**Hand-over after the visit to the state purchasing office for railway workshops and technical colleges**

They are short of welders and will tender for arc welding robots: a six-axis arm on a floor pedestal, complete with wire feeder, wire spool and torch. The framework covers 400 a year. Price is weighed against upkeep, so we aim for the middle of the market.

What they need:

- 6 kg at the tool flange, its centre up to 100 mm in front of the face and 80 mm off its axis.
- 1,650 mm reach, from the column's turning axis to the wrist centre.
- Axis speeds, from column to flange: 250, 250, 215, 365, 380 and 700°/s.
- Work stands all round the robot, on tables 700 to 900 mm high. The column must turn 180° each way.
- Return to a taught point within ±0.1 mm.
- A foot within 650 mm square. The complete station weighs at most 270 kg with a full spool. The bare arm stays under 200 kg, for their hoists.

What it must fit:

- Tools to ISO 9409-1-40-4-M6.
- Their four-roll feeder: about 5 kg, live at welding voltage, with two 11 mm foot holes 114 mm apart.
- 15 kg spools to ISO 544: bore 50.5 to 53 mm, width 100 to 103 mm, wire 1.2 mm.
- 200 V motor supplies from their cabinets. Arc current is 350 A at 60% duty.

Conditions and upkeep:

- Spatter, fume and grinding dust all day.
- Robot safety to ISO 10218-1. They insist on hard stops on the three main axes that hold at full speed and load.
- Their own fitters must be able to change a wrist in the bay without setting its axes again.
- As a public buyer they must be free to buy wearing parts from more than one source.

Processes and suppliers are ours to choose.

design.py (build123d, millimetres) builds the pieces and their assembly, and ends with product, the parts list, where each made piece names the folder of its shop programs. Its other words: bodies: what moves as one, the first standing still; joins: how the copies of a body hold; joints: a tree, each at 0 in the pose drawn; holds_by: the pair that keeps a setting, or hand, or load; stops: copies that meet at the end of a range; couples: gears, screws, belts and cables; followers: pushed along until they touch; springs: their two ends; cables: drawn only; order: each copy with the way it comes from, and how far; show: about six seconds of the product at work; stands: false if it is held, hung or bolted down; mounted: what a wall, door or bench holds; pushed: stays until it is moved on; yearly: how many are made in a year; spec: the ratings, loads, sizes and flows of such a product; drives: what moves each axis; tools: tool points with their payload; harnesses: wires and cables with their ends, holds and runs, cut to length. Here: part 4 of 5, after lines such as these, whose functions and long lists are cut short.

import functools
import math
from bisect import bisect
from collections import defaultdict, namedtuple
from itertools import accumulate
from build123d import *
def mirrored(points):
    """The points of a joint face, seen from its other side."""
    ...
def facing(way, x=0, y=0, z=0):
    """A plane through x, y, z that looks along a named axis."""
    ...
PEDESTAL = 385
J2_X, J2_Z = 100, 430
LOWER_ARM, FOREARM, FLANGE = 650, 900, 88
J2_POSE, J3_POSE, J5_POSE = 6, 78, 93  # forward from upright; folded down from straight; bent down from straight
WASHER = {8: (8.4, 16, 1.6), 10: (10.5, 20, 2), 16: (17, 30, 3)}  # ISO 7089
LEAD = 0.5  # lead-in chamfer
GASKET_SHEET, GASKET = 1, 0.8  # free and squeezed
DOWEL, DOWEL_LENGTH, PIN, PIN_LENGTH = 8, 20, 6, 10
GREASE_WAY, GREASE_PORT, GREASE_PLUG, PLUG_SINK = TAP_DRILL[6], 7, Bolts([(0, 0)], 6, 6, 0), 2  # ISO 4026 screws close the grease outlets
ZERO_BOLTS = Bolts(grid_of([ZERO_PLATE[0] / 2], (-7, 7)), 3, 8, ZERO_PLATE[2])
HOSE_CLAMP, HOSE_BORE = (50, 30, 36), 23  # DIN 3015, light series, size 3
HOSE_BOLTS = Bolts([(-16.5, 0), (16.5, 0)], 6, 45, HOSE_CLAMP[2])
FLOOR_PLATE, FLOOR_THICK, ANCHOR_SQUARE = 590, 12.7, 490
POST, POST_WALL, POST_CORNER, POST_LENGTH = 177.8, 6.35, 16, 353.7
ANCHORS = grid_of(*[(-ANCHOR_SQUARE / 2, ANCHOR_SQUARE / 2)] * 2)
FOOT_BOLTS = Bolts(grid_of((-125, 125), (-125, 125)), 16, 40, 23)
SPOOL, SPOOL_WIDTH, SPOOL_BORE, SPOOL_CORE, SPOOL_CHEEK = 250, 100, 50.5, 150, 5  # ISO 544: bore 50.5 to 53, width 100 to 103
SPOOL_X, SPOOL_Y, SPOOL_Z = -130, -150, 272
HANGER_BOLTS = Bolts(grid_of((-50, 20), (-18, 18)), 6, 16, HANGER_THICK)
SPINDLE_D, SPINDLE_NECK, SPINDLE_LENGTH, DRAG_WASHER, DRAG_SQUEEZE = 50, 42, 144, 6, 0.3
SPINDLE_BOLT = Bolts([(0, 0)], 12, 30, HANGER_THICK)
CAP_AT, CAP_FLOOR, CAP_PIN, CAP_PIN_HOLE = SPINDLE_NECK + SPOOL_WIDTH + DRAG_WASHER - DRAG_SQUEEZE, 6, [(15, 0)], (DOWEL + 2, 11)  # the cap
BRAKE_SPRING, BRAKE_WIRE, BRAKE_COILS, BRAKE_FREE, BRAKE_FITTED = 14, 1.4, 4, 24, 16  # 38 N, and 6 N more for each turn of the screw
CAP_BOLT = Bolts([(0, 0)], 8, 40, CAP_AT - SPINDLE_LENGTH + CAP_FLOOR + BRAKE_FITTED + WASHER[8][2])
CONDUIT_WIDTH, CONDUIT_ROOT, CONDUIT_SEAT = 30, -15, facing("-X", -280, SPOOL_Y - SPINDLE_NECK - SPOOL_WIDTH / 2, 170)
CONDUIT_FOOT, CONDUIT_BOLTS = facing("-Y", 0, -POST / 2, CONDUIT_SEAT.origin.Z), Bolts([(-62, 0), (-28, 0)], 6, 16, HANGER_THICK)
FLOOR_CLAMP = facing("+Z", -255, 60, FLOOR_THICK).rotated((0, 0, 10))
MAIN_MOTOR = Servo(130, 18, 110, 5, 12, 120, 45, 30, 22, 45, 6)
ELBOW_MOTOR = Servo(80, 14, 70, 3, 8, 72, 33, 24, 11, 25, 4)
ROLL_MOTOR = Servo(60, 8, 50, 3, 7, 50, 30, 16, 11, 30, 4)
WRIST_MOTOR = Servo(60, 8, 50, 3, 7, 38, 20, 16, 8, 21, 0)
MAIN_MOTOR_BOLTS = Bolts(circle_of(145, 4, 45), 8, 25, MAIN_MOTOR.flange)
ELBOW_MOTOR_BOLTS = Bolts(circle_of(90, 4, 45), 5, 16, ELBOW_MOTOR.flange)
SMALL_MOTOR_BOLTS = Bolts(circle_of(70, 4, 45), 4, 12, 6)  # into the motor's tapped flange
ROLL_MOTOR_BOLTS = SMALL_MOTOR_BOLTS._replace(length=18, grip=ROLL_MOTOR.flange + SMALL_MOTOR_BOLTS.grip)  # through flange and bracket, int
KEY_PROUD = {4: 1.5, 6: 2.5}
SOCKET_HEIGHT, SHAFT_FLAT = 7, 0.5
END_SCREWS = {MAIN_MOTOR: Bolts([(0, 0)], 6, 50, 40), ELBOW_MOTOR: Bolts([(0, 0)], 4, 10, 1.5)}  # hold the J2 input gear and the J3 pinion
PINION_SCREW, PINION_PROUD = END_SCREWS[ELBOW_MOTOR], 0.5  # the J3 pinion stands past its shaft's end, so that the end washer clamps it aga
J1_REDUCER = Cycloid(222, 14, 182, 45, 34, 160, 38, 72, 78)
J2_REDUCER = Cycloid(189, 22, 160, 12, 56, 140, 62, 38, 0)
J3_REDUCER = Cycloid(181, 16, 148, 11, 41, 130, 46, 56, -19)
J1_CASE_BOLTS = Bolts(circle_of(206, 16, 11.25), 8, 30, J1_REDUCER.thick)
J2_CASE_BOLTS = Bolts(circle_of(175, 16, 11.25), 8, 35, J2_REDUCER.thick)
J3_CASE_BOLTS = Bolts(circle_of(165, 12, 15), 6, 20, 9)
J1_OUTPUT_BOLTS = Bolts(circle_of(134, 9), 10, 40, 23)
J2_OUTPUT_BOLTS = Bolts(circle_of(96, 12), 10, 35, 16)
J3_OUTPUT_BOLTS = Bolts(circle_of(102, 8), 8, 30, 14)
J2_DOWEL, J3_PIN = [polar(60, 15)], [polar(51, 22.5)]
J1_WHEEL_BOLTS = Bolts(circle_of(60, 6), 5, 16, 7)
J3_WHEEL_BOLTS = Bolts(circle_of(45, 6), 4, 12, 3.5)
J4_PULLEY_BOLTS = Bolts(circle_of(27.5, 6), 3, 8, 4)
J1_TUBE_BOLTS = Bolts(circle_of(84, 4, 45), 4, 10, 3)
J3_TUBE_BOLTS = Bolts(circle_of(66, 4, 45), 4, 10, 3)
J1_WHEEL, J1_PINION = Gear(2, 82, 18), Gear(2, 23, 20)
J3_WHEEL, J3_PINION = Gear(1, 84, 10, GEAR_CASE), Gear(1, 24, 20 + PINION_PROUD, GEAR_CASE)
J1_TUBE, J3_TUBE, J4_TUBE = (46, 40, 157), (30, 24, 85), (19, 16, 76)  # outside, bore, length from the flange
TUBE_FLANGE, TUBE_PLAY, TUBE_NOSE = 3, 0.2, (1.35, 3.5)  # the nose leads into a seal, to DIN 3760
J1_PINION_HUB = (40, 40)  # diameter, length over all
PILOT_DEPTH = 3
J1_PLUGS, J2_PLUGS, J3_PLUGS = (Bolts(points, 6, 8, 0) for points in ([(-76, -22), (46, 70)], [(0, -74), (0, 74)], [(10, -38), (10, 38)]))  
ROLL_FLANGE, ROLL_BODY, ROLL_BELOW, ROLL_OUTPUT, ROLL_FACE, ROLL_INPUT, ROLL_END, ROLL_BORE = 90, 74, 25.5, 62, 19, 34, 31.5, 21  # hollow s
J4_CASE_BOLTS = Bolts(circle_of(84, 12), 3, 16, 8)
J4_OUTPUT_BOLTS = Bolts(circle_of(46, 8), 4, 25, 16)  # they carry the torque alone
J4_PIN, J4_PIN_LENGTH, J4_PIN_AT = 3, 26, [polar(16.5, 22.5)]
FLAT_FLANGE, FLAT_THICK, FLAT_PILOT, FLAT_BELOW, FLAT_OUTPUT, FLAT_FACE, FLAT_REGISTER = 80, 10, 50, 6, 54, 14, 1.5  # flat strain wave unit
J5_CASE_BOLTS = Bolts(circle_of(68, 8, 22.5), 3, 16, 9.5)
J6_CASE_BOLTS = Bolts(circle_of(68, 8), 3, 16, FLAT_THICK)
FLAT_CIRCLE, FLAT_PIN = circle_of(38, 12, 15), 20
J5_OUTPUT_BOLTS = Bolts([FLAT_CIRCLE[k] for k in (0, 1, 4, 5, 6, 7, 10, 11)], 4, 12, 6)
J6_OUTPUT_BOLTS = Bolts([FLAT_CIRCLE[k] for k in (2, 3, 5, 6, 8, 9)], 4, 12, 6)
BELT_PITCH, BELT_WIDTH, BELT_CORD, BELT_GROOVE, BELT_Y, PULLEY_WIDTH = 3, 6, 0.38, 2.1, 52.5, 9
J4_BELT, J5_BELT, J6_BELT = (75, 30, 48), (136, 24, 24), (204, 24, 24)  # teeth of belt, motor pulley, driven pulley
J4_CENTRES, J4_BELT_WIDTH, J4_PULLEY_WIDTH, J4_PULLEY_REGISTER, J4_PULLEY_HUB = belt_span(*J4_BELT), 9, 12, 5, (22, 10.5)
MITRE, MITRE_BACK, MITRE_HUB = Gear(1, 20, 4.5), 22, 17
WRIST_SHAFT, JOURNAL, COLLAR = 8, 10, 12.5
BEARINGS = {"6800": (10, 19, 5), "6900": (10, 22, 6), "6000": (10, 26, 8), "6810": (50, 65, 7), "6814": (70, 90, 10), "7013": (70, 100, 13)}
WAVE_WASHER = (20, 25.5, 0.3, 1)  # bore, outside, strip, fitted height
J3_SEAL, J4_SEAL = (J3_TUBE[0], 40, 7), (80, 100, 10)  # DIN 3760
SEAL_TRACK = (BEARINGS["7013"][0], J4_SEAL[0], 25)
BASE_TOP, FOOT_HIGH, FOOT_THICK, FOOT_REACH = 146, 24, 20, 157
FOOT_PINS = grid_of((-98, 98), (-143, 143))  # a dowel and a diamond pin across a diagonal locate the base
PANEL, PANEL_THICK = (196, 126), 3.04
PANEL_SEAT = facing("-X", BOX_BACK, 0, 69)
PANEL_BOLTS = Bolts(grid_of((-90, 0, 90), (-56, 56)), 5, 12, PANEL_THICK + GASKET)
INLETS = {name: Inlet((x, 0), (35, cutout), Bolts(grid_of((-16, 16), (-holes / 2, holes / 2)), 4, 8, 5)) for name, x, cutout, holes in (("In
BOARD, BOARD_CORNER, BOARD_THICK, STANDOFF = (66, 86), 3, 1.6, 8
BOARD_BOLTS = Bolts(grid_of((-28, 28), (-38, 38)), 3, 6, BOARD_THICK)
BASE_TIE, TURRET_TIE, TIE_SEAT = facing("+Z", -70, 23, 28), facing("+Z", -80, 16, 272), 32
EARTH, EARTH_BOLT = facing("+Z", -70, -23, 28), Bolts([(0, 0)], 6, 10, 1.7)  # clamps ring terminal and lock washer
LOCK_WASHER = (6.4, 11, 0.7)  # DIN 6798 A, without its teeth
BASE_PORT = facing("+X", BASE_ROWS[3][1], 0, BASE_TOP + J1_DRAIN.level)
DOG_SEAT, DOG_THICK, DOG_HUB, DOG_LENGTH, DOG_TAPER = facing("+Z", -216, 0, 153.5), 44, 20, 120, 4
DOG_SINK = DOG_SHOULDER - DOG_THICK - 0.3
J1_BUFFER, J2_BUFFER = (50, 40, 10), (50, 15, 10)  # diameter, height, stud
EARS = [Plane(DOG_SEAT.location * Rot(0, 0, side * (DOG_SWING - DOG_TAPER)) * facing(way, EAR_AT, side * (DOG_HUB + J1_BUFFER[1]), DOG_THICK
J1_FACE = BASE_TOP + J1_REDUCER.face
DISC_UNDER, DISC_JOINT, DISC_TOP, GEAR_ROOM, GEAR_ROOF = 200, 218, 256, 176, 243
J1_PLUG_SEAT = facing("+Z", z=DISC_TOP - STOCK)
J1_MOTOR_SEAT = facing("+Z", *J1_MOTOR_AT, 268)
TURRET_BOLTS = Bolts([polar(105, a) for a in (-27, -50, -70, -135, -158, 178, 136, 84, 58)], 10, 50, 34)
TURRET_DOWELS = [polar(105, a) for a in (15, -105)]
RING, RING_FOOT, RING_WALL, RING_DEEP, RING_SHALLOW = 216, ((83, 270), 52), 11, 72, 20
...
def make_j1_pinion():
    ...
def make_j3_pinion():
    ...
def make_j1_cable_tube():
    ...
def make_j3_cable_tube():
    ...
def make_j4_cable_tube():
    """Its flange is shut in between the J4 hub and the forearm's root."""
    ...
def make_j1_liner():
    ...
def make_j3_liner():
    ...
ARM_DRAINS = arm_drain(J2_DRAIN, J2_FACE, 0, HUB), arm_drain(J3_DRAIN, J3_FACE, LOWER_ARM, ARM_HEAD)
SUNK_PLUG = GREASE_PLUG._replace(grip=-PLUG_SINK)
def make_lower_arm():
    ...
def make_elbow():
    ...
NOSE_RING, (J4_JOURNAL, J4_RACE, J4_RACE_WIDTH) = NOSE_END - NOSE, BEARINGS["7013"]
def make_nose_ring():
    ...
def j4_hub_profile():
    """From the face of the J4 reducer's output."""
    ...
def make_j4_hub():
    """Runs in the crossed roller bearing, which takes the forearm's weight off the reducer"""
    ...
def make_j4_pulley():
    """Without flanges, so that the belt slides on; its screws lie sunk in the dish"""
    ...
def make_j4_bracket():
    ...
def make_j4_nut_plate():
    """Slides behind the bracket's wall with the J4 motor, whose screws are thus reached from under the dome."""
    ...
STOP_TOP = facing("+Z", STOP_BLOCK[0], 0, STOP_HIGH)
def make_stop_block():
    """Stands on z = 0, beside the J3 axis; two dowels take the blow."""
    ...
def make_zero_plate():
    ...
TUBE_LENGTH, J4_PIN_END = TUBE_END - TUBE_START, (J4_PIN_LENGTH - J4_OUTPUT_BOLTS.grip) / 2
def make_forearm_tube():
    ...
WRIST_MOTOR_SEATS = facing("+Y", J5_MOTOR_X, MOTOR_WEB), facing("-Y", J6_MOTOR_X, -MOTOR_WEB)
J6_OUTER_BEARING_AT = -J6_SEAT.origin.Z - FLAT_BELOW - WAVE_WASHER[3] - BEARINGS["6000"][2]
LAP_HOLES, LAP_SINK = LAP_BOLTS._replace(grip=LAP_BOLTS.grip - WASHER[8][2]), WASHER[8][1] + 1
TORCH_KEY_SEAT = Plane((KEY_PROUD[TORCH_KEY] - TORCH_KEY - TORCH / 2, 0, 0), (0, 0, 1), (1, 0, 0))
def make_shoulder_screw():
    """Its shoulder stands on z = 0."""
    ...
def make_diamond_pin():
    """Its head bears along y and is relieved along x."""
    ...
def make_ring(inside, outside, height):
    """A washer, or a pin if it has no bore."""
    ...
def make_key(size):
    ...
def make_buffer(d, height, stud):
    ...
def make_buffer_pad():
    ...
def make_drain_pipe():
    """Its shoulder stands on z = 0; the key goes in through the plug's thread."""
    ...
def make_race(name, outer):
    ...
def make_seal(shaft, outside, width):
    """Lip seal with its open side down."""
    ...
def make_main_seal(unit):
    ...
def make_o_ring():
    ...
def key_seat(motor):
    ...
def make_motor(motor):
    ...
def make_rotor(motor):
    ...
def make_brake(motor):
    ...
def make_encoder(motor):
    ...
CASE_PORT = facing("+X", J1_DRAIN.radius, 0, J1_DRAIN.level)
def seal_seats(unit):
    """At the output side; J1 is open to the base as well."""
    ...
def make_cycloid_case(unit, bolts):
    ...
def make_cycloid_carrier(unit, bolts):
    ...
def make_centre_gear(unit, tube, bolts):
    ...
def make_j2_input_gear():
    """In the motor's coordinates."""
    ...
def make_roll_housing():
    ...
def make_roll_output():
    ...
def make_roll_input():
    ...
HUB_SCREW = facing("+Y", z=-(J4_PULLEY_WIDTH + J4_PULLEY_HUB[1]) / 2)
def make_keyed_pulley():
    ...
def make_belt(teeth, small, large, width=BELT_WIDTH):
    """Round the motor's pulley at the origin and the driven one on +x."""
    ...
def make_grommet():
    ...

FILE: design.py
def make_insulating_bush():
    (flange, thick), inside, sleeve = BUSH_FLANGE, FEEDER_BOLTS.m / 2 + 0.15, BUSH_HOLE / 2 - 0.15
    with BuildPart() as bush:
        turned([(inside, -thick), (flange / 2, -thick), (flange / 2, 0), (sleeve, 0), (sleeve, BUSH_LENGTH, LEAD), (inside, BUSH_LENGTH)])
    return bush.part


def make_spool():
    with BuildPart() as spool:
        turned([(SPOOL_BORE / 2, 0), (SPOOL / 2, 0, 1), (SPOOL / 2, SPOOL_CHEEK), (SPOOL_CORE / 2, SPOOL_CHEEK), (SPOOL_CORE / 2, SPOOL_WIDTH - SPOOL_CHEEK), (SPOOL / 2, SPOOL_WIDTH - SPOOL_CHEEK), (SPOOL / 2, SPOOL_WIDTH, 1), (SPOOL_BORE / 2, SPOOL_WIDTH)])
        with BuildSketch(Plane.XY.offset(SPOOL_WIDTH)):
            Circle(SPOOL_CORE / 2 - 5)
            Circle(38, mode=CUT)
            with PolarLocations(SPOOL_CORE / 3, 6):
                Rectangle(SPOOL_CORE / 2, 5, mode=CUT)
        extrude(amount=-SPOOL_WIDTH, mode=CUT)
    return spool.part


def make_wire_coil():
    return make_ring(SPOOL_CORE, SPOOL - 6, SPOOL_WIDTH - 2 * SPOOL_CHEEK)


FEEDER_INSIDE = [(low + FEEDER_CASE_BOLTS.grip * (k < 2), high - FEEDER_CASE_BOLTS.grip) for k, (low, high) in enumerate(FEEDER_CASE)]
FEEDER_SIDE = facing("-Y", y=FEEDER_INSIDE[1][0])


def make_feeder_frame():
    with BuildPart() as frame:
        block(*FEEDER_FRAME)
        fillet(frame.edges().filter_by(Axis.Z), 4)
        block(*FEEDER_INSIDE)  # motor and gas valve
        for bolts in (FEEDER_CASE_BOLTS, FEEDER_DRIVE_BOLTS):
            tapped(FEEDER_SIDE, bolts, thread_depth(bolts))
        raised(Plane.XY.offset(FEEDER_Z), oblong(168, 130, 6, (sum(SHELF_X) / 2, 25)), FEEDER_FOOT)
        cleared(Plane.XY.offset(SHELF_Z), FEEDER_BOLTS)
    return frame.part


def make_feeder_case():
    with BuildPart() as case:
        block(*FEEDER_CASE)
        fillet(case.edges().filter_by(Axis.X).group_by(Axis.Z)[-1], 4)
        for socket in (CONTROL_SOCKET, GAS_INLET):
            stub(socket.offset(-14), 22, 14)
        block(*FEEDER_INSIDE, CUT)
        for bolts in (FEEDER_CASE_BOLTS, FEEDER_DRIVE_BOLTS):
            cleared(FEEDER_SIDE, bolts)
    return case.part


def make_feeder_drive():
    (_, front), (_, back), (_, top) = FEEDER_DRIVE
    (left, right), (_, floor), (_, roof) = ROLL_ROOM
    (first, _), (second, _) = driven = FEED_ROLLS[::2]
    with BuildPart() as drive:
        block(*FEEDER_DRIVE)
        fillet(drive.edges().filter_by(Axis.Y), 10)
        block(*ROLL_ROOM, CUT)
        stub(facing("+Y", y=back), 44, 50, mirrored([FEED_PINION]))  # gear head of the motor
        bore(facing("-Y", y=floor), ROLL_PIN, 20, [FEED_PINION])
        stub(facing("-Y", y=floor), 14, floor - GEARS_Y - 0.05, driven)
        roll_pins(*DRIVEN_PINS)
        for x, z in FEED_ROLLS[1::2]:
            stub(facing("-Y", x + ARM_ENDS[0], floor, z), 6, floor - GEARS_Y)
            turned([(0, z + 7 - top), (3, z + 7 - top), (3, 0), (4, 0), (4, 8), (10, 8), (10, 36, 2), (0, 36)], facing("+Z", x + ARM_ENDS[1], GEARS_Y + 3.2, top))  # sprung pressure knob
        for start, end in ((left, first - 11), (first + 11, second - 11), (second + 11, right)):
            stub(facing("+X", start, WIRE_Y, WIRE_Z), 6, end - start)  # guides up to each nip
        stub(facing("+Z", FEED_PINION[0], WIRE_Y, WIRE_Z), 5, roof - WIRE_Z)
        stub(facing("+X", front, WIRE_Y, WIRE_Z), 16, PLUG_X[0] - front)  # wire guide and power pin
        stub(facing("+X", PLUG_X[0] - 26, WIRE_Y, WIRE_Z), 36, 26)
        stub(WIRE_INLET.offset(-16), 14, 16)
        bore(WIRE_INLET, 2, PLUG_X[0] - WIRE_INLET.origin.X)
        stub(POWER_SOCKET.offset(-40), 22, 40)
        cleared(FEEDER_SIDE, FEEDER_DRIVE_BOLTS, 2)
    return drive.part


ROLL_GROOVE = GEARS_Y - WIRE_Y
ROLL_END_FACE, ROLL_SCREW = ROLL_GROOVE + 5.05, END_SCREWS[ELBOW_MOTOR]  # each roll slides off its pin behind a screw and washer
DRIVEN_PINS = facing("-Y", y=GEARS_Y - ROLL_END_FACE), ROLL_SCREW._replace(points=FEED_ROLLS[::2])


def roll_pins(end_face, bolts):
    stub(end_face.offset(-ROLL_END_FACE - 0.05), ROLL_PIN - 0.05, ROLL_END_FACE + 0.05, bolts.points)
    tapped(end_face, bolts, thread_depth(bolts))


def make_pressure_arm():
    """Carries an upper roll on z = 0, between its pivot and its knob."""
    back = facing("-Z", z=-0.05)
    with BuildPart() as arm:
        raised(back, stadium(*ARM_ENDS, 14), ROLL_ROOM[1][1] - GEARS_Y - 0.05)
        stub(back, 6, 10, [(ARM_ENDS[0], 0)], mode=CUT)
        roll_pins(Plane.XY.offset(ROLL_END_FACE), ROLL_SCREW)
    return arm.part


def make_feed_roll():
    """Its toothed rim stands on z = 0; the wire lies in the V groove."""
    land, root, tip = FEED_ROLL / 2 - 0.1, FEED_ROLL / 2 - WIRE / math.sqrt(2), tip_radius(ROLL_GEAR)
    with BuildPart() as roll:
        turned([(ROLL_PIN / 2, 0), (tip, 0), (tip, ROLL_GEAR.width - 0.5), (land, ROLL_GEAR.width - 0.5), (land, ROLL_GROOVE - land + root), (root, ROLL_GROOVE), (land, ROLL_GROOVE + land - root), (land, ROLL_GROOVE + 5, LEAD), (ROLL_PIN / 2, ROLL_GROOVE + 5)])
        toothed(ROLL_GEAR)
    return roll.part


def make_feed_pinion():
    with BuildPart() as gear:
        stub(Plane.XY, 2 * tip_radius(FEED_GEAR), FEED_GEAR.width - 0.5)
        toothed(FEED_GEAR)
        stub(facing("-Z"), ROLL_PIN - 0.05, ROLL_ROOM[1][1] - GEARS_Y + 19.95)
    return gear.part


def make_torch_plug():
    length = PLUG_X[1] - PLUG_X[0]
    with BuildPart() as plug:
        turned([(18, -14), (PLUG / 2 + 2, -14, 1), (PLUG / 2 + 2, 12, 1), (PLUG / 2, 12), (PLUG / 2, length - 20), (PLUG / 2 - 3, length, 1), (1, length), (1, 0), (18, 0)])
    return plug.part


SENSOR_LEAD = facing("+X", MOUNT / 2 + 6, 0, 24)


def make_shock_sensor():
    """Stands on z = 0, with the holder's face on top."""
    with BuildPart() as sensor:
        turned([(0, 0), (MOUNT / 2, 0, LEAD), (MOUNT / 2, SENSOR_LENGTH - 8, 2), (22, SENSOR_LENGTH - 8), (22, SENSOR_LENGTH, 1), (0, SENSOR_LENGTH)])
        stub(SENSOR_LEAD.offset(-8), 12, 8)
        cleared(Plane.XY, SENSOR_BOLTS, SENSOR_LENGTH, 9)
        tapped(Plane.XY.offset(SENSOR_LENGTH), HOLDER_BOLTS, thread_depth(HOLDER_BOLTS))
    return sensor.part


NOZZLE = 62
NOZZLE_SEAT = Pos(0, 0, -TORCH_KNEE) * Rot(0, 180 + NECK_ANGLE, 0) * Pos(0, 0, TORCH_REACH - STICK_OUT - NOZZLE)


TORCH_SOCKET = facing("+Z", -TORCH / 2 - 9, 0, 50)


def make_torch():
    seat = NOZZLE_SEAT.position
    with BuildPart() as torch:
        turned([(0, -75), (TORCH_NECK / 2 + 2, -75), (TORCH / 2, -55), (TORCH / 2, CLAMP_HIGH / 2), (TORCH / 2 + 2, CLAMP_HIGH / 2), (TORCH / 2 + 2, TORCH_TOP, 3), (0, TORCH_TOP)])
        raised(TORCH_SOCKET, oblong(18, 14, 4, (2, 0)), -26)  # takes the shock sensor's lead into the torch cable
        raised(TORCH_KEY_SEAT, stadium(-8, 8, TORCH_KEY + 0.02), TORCH_KEY + 0.2, mode=CUT)
        with BuildLine() as neck:
            FilletPolyline((0, 0, -75), (0, 0, -TORCH_KNEE), seat, radius=TORCH_BEND)
        with BuildSketch(Plane.XY.offset(-75)):
            Circle(TORCH_NECK / 2)
        sweep(path=neck.line)
        turned([(0, 0), (8, 0), (8, 14), (5, 14), (5, 34), (3, NOZZLE - 4), (0.6, NOZZLE - 4), (0.6, NOZZLE + STICK_OUT), (0, NOZZLE + STICK_OUT)], Plane(NOZZLE_SEAT))  # tip holder, contact tip, wire
    return torch.part


def make_gas_nozzle():
    with BuildPart() as nozzle:
        turned([(8, 0), (12.5, 0, LEAD), (12.5, 18), (11.5, 19), (11.5, 38), (8.5, NOZZLE), (7, NOZZLE), (9.5, 38), (9.5, 14), (8, 14)])
    return nozzle.part


# ---- Where the links stand
GROUND = Location()
BASE = Pos(0, 0, PEDESTAL)
ARM = BASE * Pos(J2_X, 0, J2_Z) * Rot(0, J2_POSE, 0)
ELBOW = ARM * Pos(0, 0, LOWER_ARM) * Rot(0, J3_POSE - 90, 0)
WRIST = ELBOW * Pos(FOREARM, 0, 0) * Rot(0, J5_POSE - 90, 0)
FLIP = Rot(180, 0, 0)


def on(frame, plane, turn=0):
    return frame * plane.location * Rot(0, 0, turn)


def up(place, height):
    return place * Pos(0, 0, height)


def point(place, *xyz):
    return [round(v, 3) for v in (place * Pos(*xyz)).position]


def way(place, *xyz):
    """A direction of the place, its z if none is given."""
    return [round(v, 6) for v in (place * Pos(*(xyz or (0, 0, 1)))).position - place.position]


J1_UNIT, J2_UNIT, J3_UNIT, J4_UNIT = up(BASE, BASE_TOP), on(BASE, J2_SEAT), on(ELBOW, J3_SEAT), on(ELBOW, J4_SEAT)
J5_UNIT, J6_UNIT = on(ELBOW, facing("-Y", FOREARM, LEFT_CHEEK)), on(WRIST, J6_SEAT)
J1_MOTOR, J2_MOTOR = on(BASE, J1_MOTOR_SEAT, 180) * FLIP, on(BASE, J2_MOTOR_SEAT, 90) * FLIP
J3_MOTOR, J4_MOTOR = on(ELBOW, J3_MOTOR_SEAT, -90) * FLIP, on(ELBOW, J4_MOTOR_SEAT, 90)
J5_MOTOR, J6_MOTOR = (on(ELBOW, seat, 180) for seat in WRIST_MOTOR_SEATS)
J5_SHAFT, CROSS_SHAFT = on(ELBOW, facing("+Y", FOREARM)), on(WRIST, facing("-Y"), J5_POSE - 90)
J6_SHAFT = on(WRIST, facing("-Z"), 180 / MITRE.teeth - (J5_POSE - 90))
HANGER = on(GROUND, facing("-X", -POST / 2, SPOOL_Y, SPOOL_Z), 180)
SPINDLE = on(GROUND, facing("-Y", SPOOL_X, SPOOL_Y, SPOOL_Z))
PANEL_PLACE = on(BASE, PANEL_SEAT.offset(GASKET))
INLET_PLACES = {name: PANEL_PLACE * Pos(*inlet.at, PANEL_THICK) for name, inlet in INLETS.items()}
BOARD_PLACE = up(PANEL_PLACE, -STANDOFF) * FLIP * Rot(0, 0, 180)
SHOULDER = on(BASE, facing("-Y", y=TUNNEL_END.origin.Y))
TUBE_JOINT = on(ELBOW, facing("+X", TUBE_END))
TIES = {
    "base": on(BASE, BASE_TIE, -140),
    "turret": on(BASE, TURRET_TIE, 210),
    "shoulder": SHOULDER * Pos(*SHOULDER_TIE, SHOULDER_PLATE) * Rot(0, 0, 142),
    "elbow": on(ELBOW, ELBOW_TIE, -75),
    "nose": on(ELBOW, BRACKET_TIE, -90),
}
ANCHOR_PLACES = [TUBE_JOINT * Pos(*FORK_POST.points[0], FORK_FLANGE) * FLIP, on(BASE, TUNNEL_ANCHOR), *(on(ARM, seat) for seat in ARM_ANCHORS)]
HOSE_PLACES = {"elbow": on(ELBOW, FEEDER_CLAMP), "lower arm": on(ARM, ARM_CLAMP), "base": on(GROUND, FLOOR_CLAMP)}
FEED_PLACE, *ROLL_PLACES = (on(ELBOW, facing("-Y", x, GEARS_Y, z)) for x, z in (FEED_PINION, *FEED_ROLLS))
TOOL_FACE = on(WRIST, facing("-Z", z=-FLANGE))
SENSOR, CLAMP = up(TOOL_FACE, MOUNT_THICK), WRIST * HOLDER

# ---- The copies, in the order in which they are fitted
PLACES, BODIES, JOINS = defaultdict(list), defaultdict(list), []


def copy_of(piece, body, place):
    PLACES[piece].append(place)
    BODIES[body].append(name := f"{piece}-{len(PLACES[piece])}")
    return name


def bring(names, place, travel):
    """A step: the copies come along z of the place, from above, or from below if the travel is negative."""
    return {"put": names, "from": way(place, 0, 0, math.copysign(1, travel)), "travel": abs(travel)} if travel else {"put": names}


def fit(piece, body, place, travel=0):
    return bring([copy_of(piece, body, place)], place, travel)


def screws(body, place, bolts, kind="Screw"):
    return bring([copy_of(f"{kind} M{bolts.m}x{bolts.length}", body, place * Pos(*at, bolts.grip)) for at in bolts.points], place, bolts.length + 2)

def led(step, place, *moves):
    """The step on a way of several moves, listed from the seat outward."""
    return {"put": step["put"], "path": [way(place, *move) for move in moves]}


def aside(name, steps, place, travel=0, path=None):
    """A group that is built on the bench, and its way in."""
    way_in = bring(["@" + name], place, travel)
    return [{"group": name, "steps": steps}, led(way_in, place, *path) if path else way_in]


def joined(step, other, how):
    JOINS.append([step["put"][0], other, how])
    return step


def set_screw(body, shaft, height, tip, m=3, length=4):
    place = on(shaft, facing("+X", tip + length, 0, height))
    return fit(f"Set screw M{m}x{length}", body, place, 18)


def bearing(name, place, travel, inner, outer):
    """Both rings in one step; inner and outer give the body of each, and the seat that it is pressed on."""
    rings = [copy_of(f"Bearing {name} {ring}", body, place) for ring, (body, _) in (("inner", inner), ("outer", outer))]
    JOINS.extend([ring, seat, "press"] for ring, (_, seat) in zip(rings, (inner, outer)) if seat)
    return bring(rings, place, travel)


def servo(joint, motor, body, place, rotor):
    """A motor with its key; rotor is the place of its shaft."""
    parts = [copy_of(f"{joint} {part}", body, place) for part in ("motor", "brake", "encoder")] + [copy_of(f"{joint} rotor", f"{joint} rotor", rotor)]
    return [{"put": parts}] + ([fit(f"Key {motor.key}", f"{joint} rotor", on(rotor, key_seat(motor)), 8)] if motor.key else [])


def meshed(motor, wheel_place, wheel, gear):
    """The motor's shaft, turned so that its pinion's teeth fall into the gaps of the wheel."""
    toward_wheel, toward_pinion = (motor.inverse() * wheel_place).position, (wheel_place.inverse() * motor).position
    same = round(Vector(way(motor)).dot(Vector(way(wheel_place))))
    past = math.degrees(math.atan2(toward_pinion.Y, toward_pinion.X)) * wheel.teeth * same
    return motor * Rot(0, 0, math.degrees(math.atan2(toward_wheel.Y, toward_wheel.X)) + (180 + past) / gear.teeth)


def covered(name, seal, body, place, bolts, travel=40):
    return [fit(seal, body, place, travel), fit(name, body, up(place, GASKET), travel), screws(body, place, bolts)]


def tie_bracket(body, place):
    return [fit("Tie bracket", body, place, 20), screws(body, place, TIE_BOLT)]


def cable_anchor(body, place):
    return [fit("Cable anchor", body, place, 20), screws(body, place, POST_BOLT), screws(body, place, ANCHOR_BOLTS)]


def pinned(piece, body, place, points, seat):
    """Dowels that are pressed half their length into a joint face."""
    length = DOWEL_LENGTH if piece == "Dowel" else PIN_LENGTH
    return [joined(fit(piece, body, place * Pos(*at, -length / 2), length + 2), seat, "press") for at in points]


def zero_plate(body, place):
    return [fit("Zero plate", body, place, 10), screws(body, place, ZERO_BOLTS)]


def main_seals(joint, unit, body, place):
    return [copy_of(f"{joint} reducer seal", body, on(place, seat)) for seat in seal_seats(unit)]


def hose_clamp(body, place):
    return [fit("Hose clamp", body, place, 20), fit("Hose clamp", body, up(place, HOSE_CLAMP[2]) * FLIP, -20), screws(body, place, HOSE_BOLTS)]


def washers(m, body, place, points, travel=20):
    return bring([copy_of(f"Washer M{m}", body, place * Pos(*at)) for at in points], place, travel)


def washered(body, place, bolts):
    return [washers(bolts.m, body, up(place, bolts.grip), bolts.points), screws(body, up(place, WASHER[bolts.m][2]), bolts)]


def build_pedestal():
    floor, (x, y) = up(GROUND, FLOOR_THICK), FOOT_PINS[3]
    return [
        fit("Floor plate", "base", GROUND),
        joined(fit("Post", "base", floor, 40), "Floor plate-1", "weld"),  # MIG fillets all round
        joined(fit("Top plate", "base", up(floor, POST_LENGTH), 40), "Post-1", "weld"),
        bring([copy_of("Anchor stud", "base", Pos(*at)) for at in ANCHORS], GROUND, 30),
        washers(16, "base", floor, ANCHORS, 50),
        bring([copy_of("Nut M16", "base", floor * Pos(*at, WASHER[16][2])) for at in ANCHORS], GROUND, 50),
        *pinned("Dowel", "base", BASE, FOOT_PINS[:1], "Top plate-1"),
        joined(fit("Diamond pin", "base", BASE * Pos(x, y, -DOWEL_LENGTH / 2) * Rot(0, 0, math.degrees(math.atan2(y, x))), 20), "Top plate-1", "press"),
        fit("Base", "base", BASE, 60),
        washers(16, "base", up(BASE, FOOT_THICK), FOOT_BOLTS.points, 40),
        bring([copy_of("Bolt M16", "base", BASE * Pos(*at, FOOT_BOLTS.grip)) for at in FOOT_BOLTS.points], BASE, 60),
        *tie_bracket("base", TIES["base"]),
        fit("Lock washer", "base", on(BASE, EARTH), 20),
        screws("base", on(BASE, EARTH), EARTH_BOLT),
        *(fit("J1 buffer", "base", on(BASE, ear), 14) for ear in EARS),
    ]


def build_j1():
    tube, wheel_place, joint = up(J1_UNIT, -J1_REDUCER.below), up(J1_UNIT, J1_REDUCER.sleeve - PILOT_DEPTH), up(BASE, DISC_JOINT)
    rotor, shoulder = meshed(J1_MOTOR, wheel_place, J1_WHEEL, J1_PINION), MAIN_MOTOR.spigot + 2
    reducer = [
        {"put": [copy_of("J1 reducer case", "base", J1_UNIT), copy_of("J1 reducer carrier", "turret", J1_UNIT), copy_of("J1 centre gear", "J1 input", J1_UNIT), *main_seals("J1", J1_REDUCER, "base", J1_UNIT)]},
        fit("J1 cable tube", "turret", tube, -J1_TUBE[2]),
        screws("turret", tube * FLIP, J1_TUBE_BOLTS),
        joined(fit("J1 liner", "turret", up(tube, -TUBE_FLANGE), -J1_TUBE[2] - 15), "J1 cable tube-1", "snap"),
        fit("O ring", "turret", up(tube, O_RING_GROOVE[0] + O_RING_GROOVE[1] / 2), 15),
    ]
    motor = [
        *servo("J1", MAIN_MOTOR, "turret", J1_MOTOR, rotor),
        fit("J1 pinion", "J1 rotor", up(rotor, shoulder + J1_PINION_HUB[1]) * FLIP, -45),
        set_screw("J1 rotor", rotor, shoulder + SET_SCREW_BACK, MAIN_MOTOR.shaft / 2 + KEY_PROUD[MAIN_MOTOR.key], 4, 5),
    ]
    return [
        *aside("J1 reducer", reducer, J1_UNIT, 60),
        screws("base", J1_UNIT, J1_CASE_BOLTS),
        fit("Drain pipe", "base", on(J1_UNIT, CASE_PORT), 40),
        screws("base", on(BASE, BASE_PORT), GREASE_PLUG, "Set screw"),
        fit("Turret flange", "turret", BASE, 90),
        screws("turret", up(BASE, J1_FACE), J1_OUTPUT_BOLTS),
        *pinned("Dowel", "turret", joint, TURRET_DOWELS, "Turret flange-1"),
        bearing("6814", up(joint, -BEARINGS["6814"][2]), 30, ("J1 input", "J1 centre gear-1"), ("turret", "Turret flange-1")),
        fit("Stop dog", "stop dog", on(BASE, DOG_SEAT)) | {"from": [-1, 0, 0], "travel": 150},
        fit("Shoulder screw", "base", on(BASE, DOG_SEAT.offset(-DOG_SINK)), 70),
        fit("J1 wheel", "J1 input", wheel_place, 50),
        screws("J1 input", up(wheel_place, PILOT_DEPTH), J1_WHEEL_BOLTS),
        fit("Turret", "turret", BASE, 60),
        screws("turret", joint, TURRET_BOLTS),
        *tie_bracket("turret", TIES["turret"]),
        *aside("J1 drive", motor, J1_MOTOR, -60),
        screws("turret", J1_MOTOR * FLIP, MAIN_MOTOR_BOLTS),
        screws("turret", on(BASE, J1_PLUG_SEAT), J1_PLUGS),
        joined(fit("Grommet", "turret", on(BASE, TUNNEL_OUTLET), 20), "Turret-1", "press"),
        *(fit("J2 buffer", "turret", on(BASE, seat), 20) for seat in BUFFER_SEATS),
    ]


def build_j2():
    output = on(ARM, facing("-Y", y=J2_SEAT.origin.Y))
    reducer = [
        {"put": [copy_of("J2 reducer case", "turret", J2_UNIT), copy_of("J2 reducer carrier", "lower arm", output), *main_seals("J2", J2_REDUCER, "turret", J2_UNIT)]},
        *pinned("Dowel", "lower arm", up(output, J2_REDUCER.face), J2_DOWEL, "J2 reducer carrier-1"),  # with the carrier's back on the anvil
    ]
    motor = [
        *servo("J2", MAIN_MOTOR, "turret", J2_MOTOR, J2_MOTOR),
        fit("J2 input gear", "J2 rotor", J2_MOTOR, 45),
        screws("J2 rotor", up(J2_MOTOR, MAIN_MOTOR.reach), END_SCREWS[MAIN_MOTOR]),
    ]
    return [
        *aside("J2 reducer", reducer, J2_UNIT, 50),
        screws("turret", J2_UNIT, J2_CASE_BOLTS),
        screws("turret", on(BASE, J2_MOTOR_SEAT), J2_PLUGS) | {"travel": RING_DEEP},
        *aside("J2 drive", motor, J2_MOTOR, -150),
        screws("turret", J2_MOTOR * FLIP, MAIN_MOTOR_BOLTS),
        bring([copy_of("Lower arm", "lower arm", ARM)], output, 120),
        *washered("lower arm", up(output, J2_REDUCER.face), J2_OUTPUT_BOLTS),
        *(screws("lower arm", on(ARM, outlet), SUNK_PLUG, "Set screw") | {"travel": 12} for _, (outlet, _) in ARM_DRAINS),
    ]


def build_elbow():
    output = on(ARM, facing("-Y", 0, J3_SEAT.origin.Y, LOWER_ARM))
    face, j3_wheel, j4_pulley = up(output, J3_REDUCER.face), up(J3_UNIT, J3_REDUCER.sleeve + 2) * FLIP, up(J4_UNIT, J4_PULLEY_REGISTER - ROLL_END) * FLIP
    j3_rotor, j4_rotor = meshed(J3_MOTOR, j3_wheel, J3_WHEEL, J3_PINION), on(ELBOW, J4_MOTOR_SEAT)
    pinion_end = up(j3_rotor, ELBOW_MOTOR.reach + PINION_PROUD)
    belt_line = up(j4_rotor, ROLL_MOTOR.spigot + 2 + J4_PULLEY_HUB[1] + J4_PULLEY_WIDTH / 2)
    side, reach = on(ELBOW, facing("-Y", y=ELBOW_SIDE)), {"travel": ELBOW_RIM - BULKHEAD + 20}
    nuts, way_in = up(J4_MOTOR, SMALL_MOTOR_BOLTS.grip), [(-BRACKET_RUN, 0, 0), (0, 3, 0), (-36, 0, 0), (0, 120, 0)]
    j3_reducer = [
        {"put": [copy_of("J3 reducer case", "elbow", J3_UNIT), copy_of("J3 reducer carrier", "lower arm", output), copy_of("J3 centre gear", "J3 input", J3_UNIT), *main_seals("J3", J3_REDUCER, "elbow", J3_UNIT)]},
        *pinned("Flange pin", "lower arm", face, J3_PIN, "J3 reducer carrier-1"),  # the anvil bears on the carrier through a window in the case's back
        fit("J3 wheel", "J3 input", j3_wheel, 20),
        screws("J3 input", up(j3_wheel, 2), J3_WHEEL_BOLTS),
        fit("J3 cable tube", "lower arm", face * FLIP, -J3_TUBE[2]),
        screws("lower arm", face, J3_TUBE_BOLTS),
        joined(fit("J3 liner", "lower arm", up(face, TUBE_FLANGE) * FLIP, -J3_TUBE[2] - 15), "J3 cable tube-1", "snap"),
    ]
    j3_drive = [
        *servo("J3", ELBOW_MOTOR, "elbow", J3_MOTOR, j3_rotor),
        fit("J3 pinion", "J3 rotor", pinion_end * FLIP, -25),
        fit("End washer", "J3 rotor", pinion_end, 10),
        fit("Pinion screw with thread lock", "J3 rotor", up(pinion_end, PINION_SCREW.grip), 12),  # its low head runs clear of the reducer's back plate
    ]
    j4_reducer = [
        {"put": [copy_of("J4 reducer housing", "elbow", J4_UNIT), copy_of("J4 reducer output", "forearm", J4_UNIT), copy_of("J4 reducer input", "J4 input", J4_UNIT)]},
        fit("J4 pulley", "J4 input", j4_pulley, 20),
        screws("J4 input", up(j4_pulley, J4_PULLEY_REGISTER), J4_PULLEY_BOLTS),
    ]
    j4_drive = [
        *servo("J4", ROLL_MOTOR, "elbow", J4_MOTOR, j4_rotor),
        fit(f"Pulley {J4_BELT[1]}", "J4 rotor", belt_line, 30),
        set_screw("J4 rotor", belt_line * Rot(0, 0, 90), HUB_SCREW.origin.Z, ROLL_MOTOR.shaft / 2, 4, 5),
        bring([copy_of("J4 bracket", "elbow", ELBOW)], J4_MOTOR, 80),
        fit("J4 nut plate", "elbow", nuts, 30),
        screws("elbow", nuts * FLIP, ROLL_MOTOR_BOLTS),
        *tie_bracket("elbow", TIES["nose"]),
    ]
    steps = [
        fit("Elbow", "elbow", ELBOW),
        joined(fit("J3 seal", "elbow", on(ELBOW, facing("+Y", y=GEAR_FLOOR)), -60), "Elbow-1", "press"),
        *aside("J3 reducer", j3_reducer, J3_UNIT, 70),
        screws("elbow", J3_UNIT, J3_CASE_BOLTS),
        *aside("J4 reducer", j4_reducer, J4_UNIT, 70),
        screws("elbow", J4_UNIT, J4_CASE_BOLTS),
        fit("J4 belt", "elbow", belt_line * Rot(0, 0, 180), -J4_PULLEY_WIDTH),
        *aside("J4 drive", j4_drive, ELBOW, path=way_in),  # with the motor slid toward the J4 axis; it is drawn back and tightened once the foot is fast
        screws("elbow", on(ELBOW, facing("+Y", y=BULKHEAD)), BRACKET_BOLTS) | reach,
        *aside("J3 drive", j3_drive, J3_MOTOR, -150),
        screws("elbow", J3_MOTOR * FLIP, ELBOW_MOTOR_BOLTS),
        screws("elbow", on(ELBOW, facing("+Y", y=BULKHEAD)), J3_PLUGS) | reach,
        *(step | reach for step in tie_bracket("elbow", TIES["elbow"])),
        *pinned("Dowel", "elbow", side, STOP_DOWELS, "Elbow-1"),
        fit("Stop block", "elbow", side, 30),
        screws("elbow", side, STOP_BOLTS),
        *zero_plate("elbow", on(side, STOP_TOP)),
        screws("elbow", side, SIDE_PLUG, "Button screw"),
        screws("elbow", on(ELBOW, NOSE_FACE), NOSE_PLUG, "Button screw"),
        *(joined(fit("J3 buffer", "elbow", on(side, seat), 12), "Stop block-1", "glue") for seat in STOP_SEATS),
    ]
    return [*aside("elbow", steps, output, -60), *washered("lower arm", face, J3_OUTPUT_BOLTS)]


def build_forearm():
    hub, root, nose, race = (on(ELBOW, facing("+X", x)) for x in (J4_FACE, TUBE_START, NOSE, J4_BEARING_SEAT.origin.X))
    ring = [
        fit("Nose ring", "elbow", nose),
        joined(fit("J4 seal", "elbow", up(nose, NOSE_RING - J4_SEAL[2]), 20), "Nose ring-1", "press"),
    ]
    tube = [
        fit("J4 hub", "forearm", hub),
        joined(fit("Hub pin", "forearm", hub * Pos(*J4_PIN_AT[0], -J4_PIN_END), 30), "J4 hub-1", "press"),
        fit("J4 cable tube", "forearm", up(hub, j4_hub_profile()[-1][1]) * FLIP, -J4_TUBE[2] - 10),
        bearing("7013", race, 30, ("forearm", "J4 hub-1"), ("elbow", "Nose ring-1")),
        *aside("nose ring", ring, nose, 40),
        joined(fit("Seal track", "forearm", up(race, J4_RACE_WIDTH), 30), "J4 hub-1", "press"),
        fit("Forearm tube", "forearm", root, 30),
        screws("forearm", root * FLIP, ROOT_BOLTS),
        screws("forearm", on(root, TUBE_PAD), TUBE_PLUG, "Button screw"),
        *zero_plate("forearm", on(root, TUBE_PAD)),
        *pinned("Flange pin", "forearm", TUBE_JOINT, TUBE_PIN, "Forearm tube-1"),
    ]
    return [
        *aside("forearm tube", tube, root, 100),
        screws("elbow", nose, NOSE_BOLTS),
        screws("forearm", hub, J4_OUTPUT_BOLTS) | {"travel": TUBE_LENGTH + 30},
        *aside("wrist", build_wrist(), TUBE_JOINT, 30),
        *(screws("forearm", TUBE_JOINT * axis, TUBE_BOLT) | {"travel": 60} for axis in TUBE_BOLT_AXES),
    ]


def build_wrist():
    """The fork with both wrist drives, built on the bench."""
    flat, trunnion = WRIST_SHAFT / 2 - SHAFT_FLAT, on(WRIST, TRUNNION_SEAT)
    j5_output, j6_face = on(WRIST, facing("-Y", y=LEFT_CHEEK)), up(J6_UNIT, FLAT_FACE)

    def reducer(joint, housing, output, wave):
        return [copy_of(f"{joint} reducer housing", *housing), copy_of(f"{joint} reducer output", *output), copy_of(f"{joint} wave generator", *wave)]

    def pulley(teeth, body, shaft, height):
        return [fit(f"Pulley {teeth}", body, up(shaft, height), 15), set_screw(body, shaft, height, flat)]

    def drive(joint, place, belt):
        steps = [*servo(joint, WRIST_MOTOR, "forearm", place, place), *pulley(belt[1], f"{joint} rotor", place, BELT_Y - MOTOR_WEB)]
        slack = fit(f"{joint} belt", "forearm", up(place, BELT_Y - MOTOR_WEB) * Rot(0, 0, 180), 20)  # with the motor slid toward the wrist
        return [*aside(f"{joint} drive", steps, place, -125), slack, screws("forearm", place, SMALL_MOTOR_BOLTS)]

    j5_shaft = [
        fit("J5 shaft", "J5 input", J5_SHAFT),
        bearing("6800", up(J5_SHAFT, LEFT_CHEEK + FLAT_BELOW + 0.2), 25, ("J5 input", "J5 shaft-1"), ("forearm", "Fork-1")),
    ]
    j5_reducer = [
        {"put": reducer("J5", ("forearm", J5_UNIT), ("wrist", j5_output * Rot(0, 0, 90)), ("J5 input", J5_UNIT))},
        *aside("J5 shaft", j5_shaft, J5_SHAFT, 15),
    ]
    inboard, outboard = (bearing("6900", up(trunnion, at), travel, ("cross shaft", "Cross shaft-1"), ("wrist", "Trunnion-1")) for at, travel in ((TRUNNION_IN, -15), (TRUNNION_OUT - BEARINGS["6900"][2], -45)))
    cross_shaft = [
        fit("Trunnion", "wrist", trunnion),
        inboard,
        *aside("cross shaft", [fit("Cross shaft", "cross shaft", CROSS_SHAFT), outboard], CROSS_SHAFT, 45),  # the ram bears on collar and outer ring, the anvil on the trunnion and the inboard inner ring
        fit("Mitre gear", "cross shaft", CROSS_SHAFT, -20),
        set_screw("cross shaft", CROSS_SHAFT, MITRE_HUB, flat),
    ]
    sleeve = up(trunnion, TRUNNION_SHOULDER)
    support = [
        fit("Bearing sleeve", "wrist", sleeve),
        bearing("6810", up(sleeve, SLEEVE_COLLAR[1]), 20, ("wrist", "Bearing sleeve-1"), ("forearm", "Fork-1")),
    ]
    j6_shaft = [
        fit("J6 shaft", "J6 input", J6_SHAFT),
        bearing("6000", up(J6_SHAFT, J6_BEARING_AT), -30, ("J6 input", "J6 shaft-1"), ("wrist", "Wrist body-1")),
        bearing("6000", up(J6_SHAFT, J6_OUTER_BEARING_AT), 20, ("J6 input", "J6 shaft-1"), ("wrist", None)),
        fit("Mitre gear", "J6 input", J6_SHAFT, -20),
        set_screw("J6 input", J6_SHAFT, MITRE_HUB, flat),
    ]
    j5_pin = pinned("Flange pin", "wrist", up(j5_output, FLAT_FACE), [(0, FLAT_PIN)], "Wrist body-1")
    flange = [
        fit("Output flange", "tool", j6_face),
        *pinned("Flange pin", "tool", j6_face * FLIP, [TOOL_PIN_AT], "Output flange-1"),
        *pinned("Flange pin", "tool", TOOL_FACE, [TOOL_PIN_AT], "Output flange-1"),
    ]
    return [
        fit("Fork", "forearm", ELBOW),
        led(fit("Anchor post", "forearm", ANCHOR_PLACES[0]), ELBOW, (90, 0, 0), (0, 0, -20), (0, 100, 0)),  # through the left bay
        screws("forearm", ANCHOR_PLACES[0], FORK_POST._replace(points=CENTRE)),
        *aside("J5 reducer", j5_reducer, ELBOW, path=[(0, -25, 0), (110, 0, 0)]),
        screws("forearm", J5_UNIT * FLIP, J5_CASE_BOLTS),
        led(fit("Wrist body", "wrist", WRIST), WRIST, (0, -FLAT_REGISTER - 0.3, 0), (0, 0, -110)),
        *(step | {"travel": 90} for step in j5_pin),
        screws("wrist", up(j5_output, FLAT_FACE), J5_OUTPUT_BOLTS) | {"travel": 90},
        *aside("trunnion", cross_shaft, trunnion, 60),
        screws("wrist", trunnion, TRUNNION_BOLTS),
        *aside("support bearing", support, sleeve, 25),
        screws("wrist", sleeve, SLEEVE_BOLTS),
        *aside("J6 shaft", j6_shaft, J6_SHAFT, 70),
        fit("Wave washer", "wrist", up(J6_UNIT, -FLAT_BELOW - WAVE_WASHER[3]), 15),
        bring(reducer("J6", ("wrist", J6_UNIT), ("tool", J6_UNIT), ("J6 input", up(J6_SHAFT, -J6_SEAT.origin.Z))), J6_UNIT, 20),
        screws("wrist", J6_UNIT, J6_CASE_BOLTS),
        screws("wrist", on(WRIST, DRUM_PORT), DRUM_PLUGS, "Button screw"),
        screws("wrist", on(WRIST, NECK_PORT), NECK_PLUG, "Set screw"),
        *aside("output flange", flange, j6_face, 15),
        screws("tool", j6_face, J6_OUTPUT_BOLTS),
        *pulley(J5_BELT[2], "J5 input", J5_SHAFT, BELT_Y),
        *pulley(J6_BELT[2], "cross shaft", CROSS_SHAFT, BELT_Y),
        *drive("J5", J5_MOTOR, J5_BELT),
        *drive("J6", J6_MOTOR, J6_BELT),
    ]


def close_up():
    plate_top, (_, tunnel, low, high) = up(SHOULDER, SHOULDER_PLATE), ANCHOR_PLACES
    panel = [
        fit("Connector plate", "base", PANEL_PLACE),
        *(fit(name, "base", place, 30) for name, place in INLET_PLACES.items()),
        *(screws("base", place, INLETS[name].bolts) for name, place in INLET_PLACES.items()),
        bring([copy_of("Standoff", "base", BOARD_PLACE * Pos(*at, -STANDOFF)) for at in BOARD_BOLTS.points], BOARD_PLACE, 10),
        fit("Arm board", "base", BOARD_PLACE, 20),
        screws("base", BOARD_PLACE, BOARD_BOLTS),
    ]
    return [
        *aside("shoulder plate", [fit("Shoulder plate", "turret", SHOULDER), joined(fit("Hub seal", "turret", SHOULDER * Pos(J2_X, J2_Z) * FLIP, 10), "Shoulder plate-1", "glue")], SHOULDER, 20),
        screws("turret", on(BASE, TUNNEL_END), SHOULDER_PLATE_BOLTS),
        *tie_bracket("turret", TIES["shoulder"]),
        led(fit("Anchor post", "turret", tunnel), BASE, (26, 0, 0), (0, -140, 0)),  # the three posts come in with the harness
        led(fit("Anchor post", "lower arm", low), ARM, (0, 15, 0), (0, 0, -105), (0, -12, 0), (0, 0, -75), (0, -80, 0)),
        led(fit("Anchor post", "lower arm", high), ARM, (0, 25, 0), (0, 0, LOWER_ARM - ARM_ANCHORS[1].origin.Z), (0, -80, 0)),
        *cable_anchor("turret", tunnel),
        *cable_anchor("lower arm", low),
        *cable_anchor("lower arm", high),
        fit("Connector gasket", "base", up(PANEL_PLACE, -GASKET), 20),
        *aside("connector plate", panel, PANEL_PLACE, 50),
        screws("base", up(PANEL_PLACE, -GASKET), PANEL_BOLTS),
        *covered("Shoulder cover", "Shoulder gasket", "turret", plate_top, SHOULDER_BOLTS),
        *covered("Round cover", "Round gasket", "lower arm", on(ARM, HEAD_SEAT), ROUND_COVER_BOLTS),
        *covered("Dome", "Dome gasket", "elbow", on(ELBOW, facing("+Y", y=ELBOW_RIM)), DOME_BOLTS),
        *(step for side in "+-" for step in covered("Wrist cover", "Wrist gasket", "forearm", on(ELBOW, facing(side + "Y").offset(FORK_SIDE)), WRIST_COVER_BOLTS)),
    ]

def equip():
    shelf, under, cap = up(ELBOW, SHELF_Z), up(ELBOW, SHELF_Z - BUSH_FLANGE[1] - WASHER[10][2]), up(SPINDLE, CAP_AT)
    foot = up(shelf, FEEDER_BOLTS.grip)
    bracket = [
        fit("Feeder bracket", "elbow", shelf),
        *(joined(fit("Bracket spacer", "elbow", ELBOW * Pos(sum(RIB_X) / 2, y, RIB_TOP), -20), "Feeder bracket-1", "weld") for y in RIB_Y),  # MIG stitches
        bring([copy_of("Insulating bush", "elbow", shelf * Pos(*at)) for at in FEEDER_BOLTS.points], shelf, -20),
        washers(10, "elbow", under, FEEDER_BOLTS.points, -20),
        bring([copy_of("Bolt M10", "elbow", under * Pos(*at) * FLIP) for at in FEEDER_BOLTS.points], under, -50),
    ]
    feeder = [*(copy_of(f"Feeder {part}", "elbow", ELBOW) for part in ("frame", "case", "drive")), copy_of("Feed pinion", "feed", FEED_PLACE), *(copy_of("Pressure arm", "elbow", place) for place in ROLL_PLACES[1::2])]
    rolls = []
    for k in (0, 2):
        lower = meshed(ROLL_PLACES[k], FEED_PLACE, FEED_GEAR, ROLL_GEAR)
        pair = [fit("Feed roll", f"roll {k + 1}", lower), bring([copy_of("Feed roll", f"roll {k + 2}", meshed(ROLL_PLACES[k + 1], lower, ROLL_GEAR, ROLL_GEAR))], shelf, 10)]
        rolls += aside(f"roll pair {k // 2 + 1}", pair, lower, 25)
    for pin in ROLL_PLACES:
        rolls += [fit("End washer", "elbow", up(pin, ROLL_END_FACE), 10), screws("elbow", up(pin, ROLL_END_FACE), ROLL_SCREW)]
    return [
        *aside("feeder bracket", bracket, shelf, 30),
        screws("elbow", up(ELBOW, RIB_TOP), SHELF_BOLTS),
        fit("Feeder insulator", "elbow", up(shelf, SHELF_THICK), 20),
        bring(feeder, shelf, 30),
        *rolls,
        *(screws("elbow", on(ELBOW, FEEDER_SIDE), bolts) for bolts in (FEEDER_CASE_BOLTS, FEEDER_DRIVE_BOLTS)),
        led(washers(10, "elbow", foot, FEEDER_BOLTS.points), ELBOW, (0, 0, 14), (0, -60, 0)),
        led({"put": [copy_of("Nut M10", "elbow", foot * Pos(*at, WASHER[10][2])) for at in FEEDER_BOLTS.points]}, ELBOW, (0, 0, 12), (0, -60, 0)),
        fit("Torch plug", "elbow", on(ELBOW, facing("+X", PLUG_X[0], WIRE_Y, WIRE_Z)), 30),
        fit("Torch mount", "tool", TOOL_FACE, 15),
        screws("tool", TOOL_FACE, TOOL_BOLTS),
        fit("Shock sensor", "tool", SENSOR, 15),
        screws("tool", SENSOR, SENSOR_BOLTS) | {"travel": SENSOR_LENGTH + 10},
        bring([copy_of("L bracket", "tool", CLAMP)], SENSOR, 15),
        screws("tool", on(WRIST, SENSOR_FACE), HOLDER_BOLTS),
        bring([copy_of("Insulating bracket", "tool", CLAMP)], on(CLAMP, facing("-Y")), 40),
        washers(8, "tool", on(CLAMP, facing("-Y", y=-LAP_HOLES.grip)), LAP_BOLTS.points),
        screws("tool", on(CLAMP, facing("-Y")), LAP_BOLTS),
        fit(f"Key {TORCH_KEY}", "tool", on(CLAMP, TORCH_KEY_SEAT), 30),
        joined(bring([copy_of("Torch", "tool", CLAMP)], on(CLAMP, facing("+X")), 40), "Insulating bracket-1", "clamp"),
        joined(bring([copy_of("Clamp cap", "tool", CLAMP * Rot(0, 0, 180))], on(CLAMP, facing("+X")), 40), "Torch-1", "clamp"),
        screws("tool", on(CLAMP, facing("+X", -CLAMP_GAP)), CLAMP_BOLTS) | {"travel": 45},
        fit("Gas nozzle", "tool", CLAMP * NOZZLE_SEAT, NOZZLE + 15),
        fit("Conduit bracket", "base", on(Pos(CONDUIT_SEAT.origin.X), CONDUIT_FOOT, 180), 20),
        screws("base", on(GROUND, CONDUIT_FOOT), CONDUIT_BOLTS),
        fit("Conduit fitting", "base", on(GROUND, CONDUIT_SEAT), 20),
        fit("Spool hanger", "base", HANGER, 20),
        screws("base", on(GROUND, facing("-X", -POST / 2, 0, SPOOL_Z)), HANGER_BOLTS),
        fit("Spool spindle", "base", SPINDLE, 20),
        screws("base", SPINDLE * FLIP, SPINDLE_BOLT),
        *pinned("Dowel", "base", up(SPINDLE, SPINDLE_LENGTH), CAP_PIN, "Spool spindle-1"),
        bring([copy_of("Spool", "spool", up(SPINDLE, SPINDLE_NECK)), copy_of("Wire coil", "spool", up(SPINDLE, SPINDLE_NECK + SPOOL_CHEEK))], SPINDLE, 120),
        *aside("spool cap", [fit("Spool cap", "spool cap", cap), joined(fit("Drag washer", "spool cap", up(cap, -DRAG_WASHER), -15), "Spool cap-1", "glue")], cap, 20),
        fit("Brake spring", "base", up(cap, CAP_FLOOR), 25),
        washers(8, "base", up(cap, CAP_FLOOR + BRAKE_FITTED), CENTRE),
        fit("Brake screw", "base", up(SPINDLE, SPINDLE_LENGTH + CAP_BOLT.grip), 45),
        *(step for body, place in HOSE_PLACES.items() for step in hose_clamp(body, place)),
    ]


ORDER = [*build_pedestal(), *build_j1(), *build_j2(), *build_elbow(), *build_forearm(), *close_up(), *equip()]


def copies(piece, shape):
    return [place * shape for place in PLACES[piece]]


if __name__ == "__main__":
    assembly = Compound(children=[
        PLACES["Floor plate"][0] * make_floor_plate(),  # Floor plate-1
        PLACES["Post"][0] * make_post(),  # Post-1
        PLACES["Top plate"][0] * make_top_plate(),  # Top plate-1
        *copies("Anchor stud", make_ring(0, 16, 50)),  # Anchor stud
        *copies("Dowel", make_ring(0, DOWEL, DOWEL_LENGTH)),  # Dowel
        PLACES["Diamond pin"][0] * make_diamond_pin(),  # Diamond pin-1
        PLACES["Base"][0] * make_base(),  # Base-1
        *copies("J1 buffer", make_buffer(*J1_BUFFER)),  # J1 buffer
        PLACES["Stop dog"][0] * make_stop_dog(),  # Stop dog-1
        PLACES["Shoulder screw"][0] * make_shoulder_screw(),  # Shoulder screw-1
        *copies("Tie bracket", make_tie_bracket()),  # Tie bracket
        PLACES["Lock washer"][0] * make_ring(*LOCK_WASHER),  # Lock washer-1
        PLACES["J1 reducer case"][0] * make_cycloid_case(J1_REDUCER, J1_CASE_BOLTS),  # J1 reducer case-1
        PLACES["J1 reducer carrier"][0] * make_cycloid_carrier(J1_REDUCER, J1_OUTPUT_BOLTS),  # J1 reducer carrier-1
        PLACES["J1 centre gear"][0] * make_centre_gear(J1_REDUCER, J1_TUBE, J1_WHEEL_BOLTS),  # J1 centre gear-1
        *copies("J1 reducer seal", make_main_seal(J1_REDUCER)),  # J1 reducer seal
        PLACES["Bearing 6814 inner"][0] * make_race("6814", False),  # Bearing 6814 inner-1
        PLACES["Bearing 6814 outer"][0] * make_race("6814", True),  # Bearing 6814 outer-1
        PLACES["J1 cable tube"][0] * make_j1_cable_tube(),  # J1 cable tube-1
        PLACES["J1 liner"][0] * make_j1_liner(),  # J1 liner-1
        PLACES["Drain pipe"][0] * make_drain_pipe(),  # Drain pipe-1
        PLACES["O ring"][0] * make_o_ring(),  # O ring-1
        PLACES["J1 motor"][0] * make_motor(MAIN_MOTOR),  # J1 motor-1
        PLACES["J1 brake"][0] * make_brake(MAIN_MOTOR),  # J1 brake-1
        PLACES["J1 encoder"][0] * make_encoder(MAIN_MOTOR),  # J1 encoder-1
        PLACES["J1 rotor"][0] * make_rotor(MAIN_MOTOR),  # J1 rotor-1
        *copies("Key 6", make_key(6)),  # Key 6
        PLACES["J1 pinion"][0] * make_j1_pinion(),  # J1 pinion-1
        PLACES["Turret flange"][0] * make_turret_flange(),  # Turret flange-1
        PLACES["J1 wheel"][0] * make_j1_wheel(),  # J1 wheel-1
        PLACES["Turret"][0] * make_turret(),  # Turret-1
        *copies("Cable anchor", make_cable_anchor()),  # Cable anchor
        *copies("Anchor post", make_anchor_post()),  # Anchor post
        PLACES["Grommet"][0] * make_grommet(),  # Grommet-1
        *copies("J2 buffer", make_buffer(*J2_BUFFER)),  # J2 buffer
        PLACES["J2 motor"][0] * make_motor(MAIN_MOTOR),  # J2 motor-1
        PLACES["J2 brake"][0] * make_brake(MAIN_MOTOR),  # J2 brake-1
        PLACES["J2 encoder"][0] * make_encoder(MAIN_MOTOR),  # J2 encoder-1
        PLACES["J2 rotor"][0] * make_rotor(MAIN_MOTOR),  # J2 rotor-1
        PLACES["J2 input gear"][0] * make_j2_input_gear(),  # J2 input gear-1
        PLACES["J2 reducer case"][0] * make_cycloid_case(J2_REDUCER, J2_CASE_BOLTS),  # J2 reducer case-1
        PLACES["J2 reducer carrier"][0] * make_cycloid_carrier(J2_REDUCER, J2_OUTPUT_BOLTS),  # J2 reducer carrier-1
        PLACES["J2 reducer seal"][0] * make_main_seal(J2_REDUCER),  # J2 reducer seal-1
        PLACES["Lower arm"][0] * make_lower_arm(),  # Lower arm-1
        PLACES["J3 reducer case"][0] * make_cycloid_case(J3_REDUCER, J3_CASE_BOLTS),  # J3 reducer case-1
        PLACES["J3 reducer carrier"][0] * make_cycloid_carrier(J3_REDUCER, J3_OUTPUT_BOLTS),  # J3 reducer carrier-1
        PLACES["J3 reducer seal"][0] * make_main_seal(J3_REDUCER),  # J3 reducer seal-1
        PLACES["J3 centre gear"][0] * make_centre_gear(J3_REDUCER, J3_TUBE, J3_WHEEL_BOLTS),  # J3 centre gear-1
        PLACES["J3 wheel"][0] * make_j3_wheel(),  # J3 wheel-1
        PLACES["J3 cable tube"][0] * make_j3_cable_tube(),  # J3 cable tube-1
        PLACES["J3 liner"][0] * make_j3_liner(),  # J3 liner-1
        PLACES["J3 motor"][0] * make_motor(ELBOW_MOTOR),  # J3 motor-1
        PLACES["J3 brake"][0] * make_brake(ELBOW_MOTOR),  # J3 brake-1
        PLACES["J3 encoder"][0] * make_encoder(ELBOW_MOTOR),  # J3 encoder-1
        PLACES["J3 rotor"][0] * make_rotor(ELBOW_MOTOR),  # J3 rotor-1
        PLACES["J3 pinion"][0] * make_j3_pinion(),  # J3 pinion-1
        *copies("End washer", make_ring(4.3, 18, ROLL_SCREW.grip)),  # End washer
        PLACES["J4 reducer housing"][0] * make_roll_housing(),  # J4 reducer housing-1
        PLACES["J4 reducer output"][0] * make_roll_output(),  # J4 reducer output-1
        PLACES["J4 reducer input"][0] * make_roll_input(),  # J4 reducer input-1
        PLACES["J4 pulley"][0] * make_j4_pulley(),  # J4 pulley-1
        PLACES["J4 motor"][0] * make_motor(ROLL_MOTOR),  # J4 motor-1
        PLACES["J4 brake"][0] * make_brake(ROLL_MOTOR),  # J4 brake-1
        PLACES["J4 encoder"][0] * make_encoder(ROLL_MOTOR),  # J4 encoder-1
        PLACES["J4 rotor"][0] * make_rotor(ROLL_MOTOR),  # J4 rotor-1
        *copies("Key 4", make_key(4)),  # Key 4
        PLACES["Pulley 30"][0] * make_keyed_pulley(),  # Pulley 30-1
        PLACES["J4 belt"][0] * make_belt(*J4_BELT, J4_BELT_WIDTH),  # J4 belt-1
        PLACES["J4 nut plate"][0] * make_j4_nut_plate(),  # J4 nut plate-1
        PLACES["J4 bracket"][0] * make_j4_bracket(),  # J4 bracket-1
        PLACES["Elbow"][0] * make_elbow(),  # Elbow-1
        PLACES["J3 seal"][0] * make_seal(*J3_SEAL),  # J3 seal-1
        PLACES["Nose ring"][0] * make_nose_ring(),  # Nose ring-1
        PLACES["J4 seal"][0] * make_seal(*J4_SEAL),  # J4 seal-1
        PLACES["J4 hub"][0] * make_j4_hub(),  # J4 hub-1
        PLACES["Hub pin"][0] * make_ring(0, J4_PIN, J4_PIN_LENGTH),  # Hub pin-1
        PLACES["Bearing 7013 inner"][0] * make_race("7013", False),  # Bearing 7013 inner-1
        PLACES["Bearing 7013 outer"][0] * make_race("7013", True),  # Bearing 7013 outer-1
        PLACES["Seal track"][0] * make_ring(*SEAL_TRACK),  # Seal track-1
        PLACES["Stop block"][0] * make_stop_block(),  # Stop block-1
        *copies("J3 buffer", make_buffer_pad()),  # J3 buffer
        *copies("Zero plate", make_zero_plate()),  # Zero plate
        PLACES["Forearm tube"][0] * make_forearm_tube(),  # Forearm tube-1
        PLACES["J4 cable tube"][0] * make_j4_cable_tube(),  # J4 cable tube-1
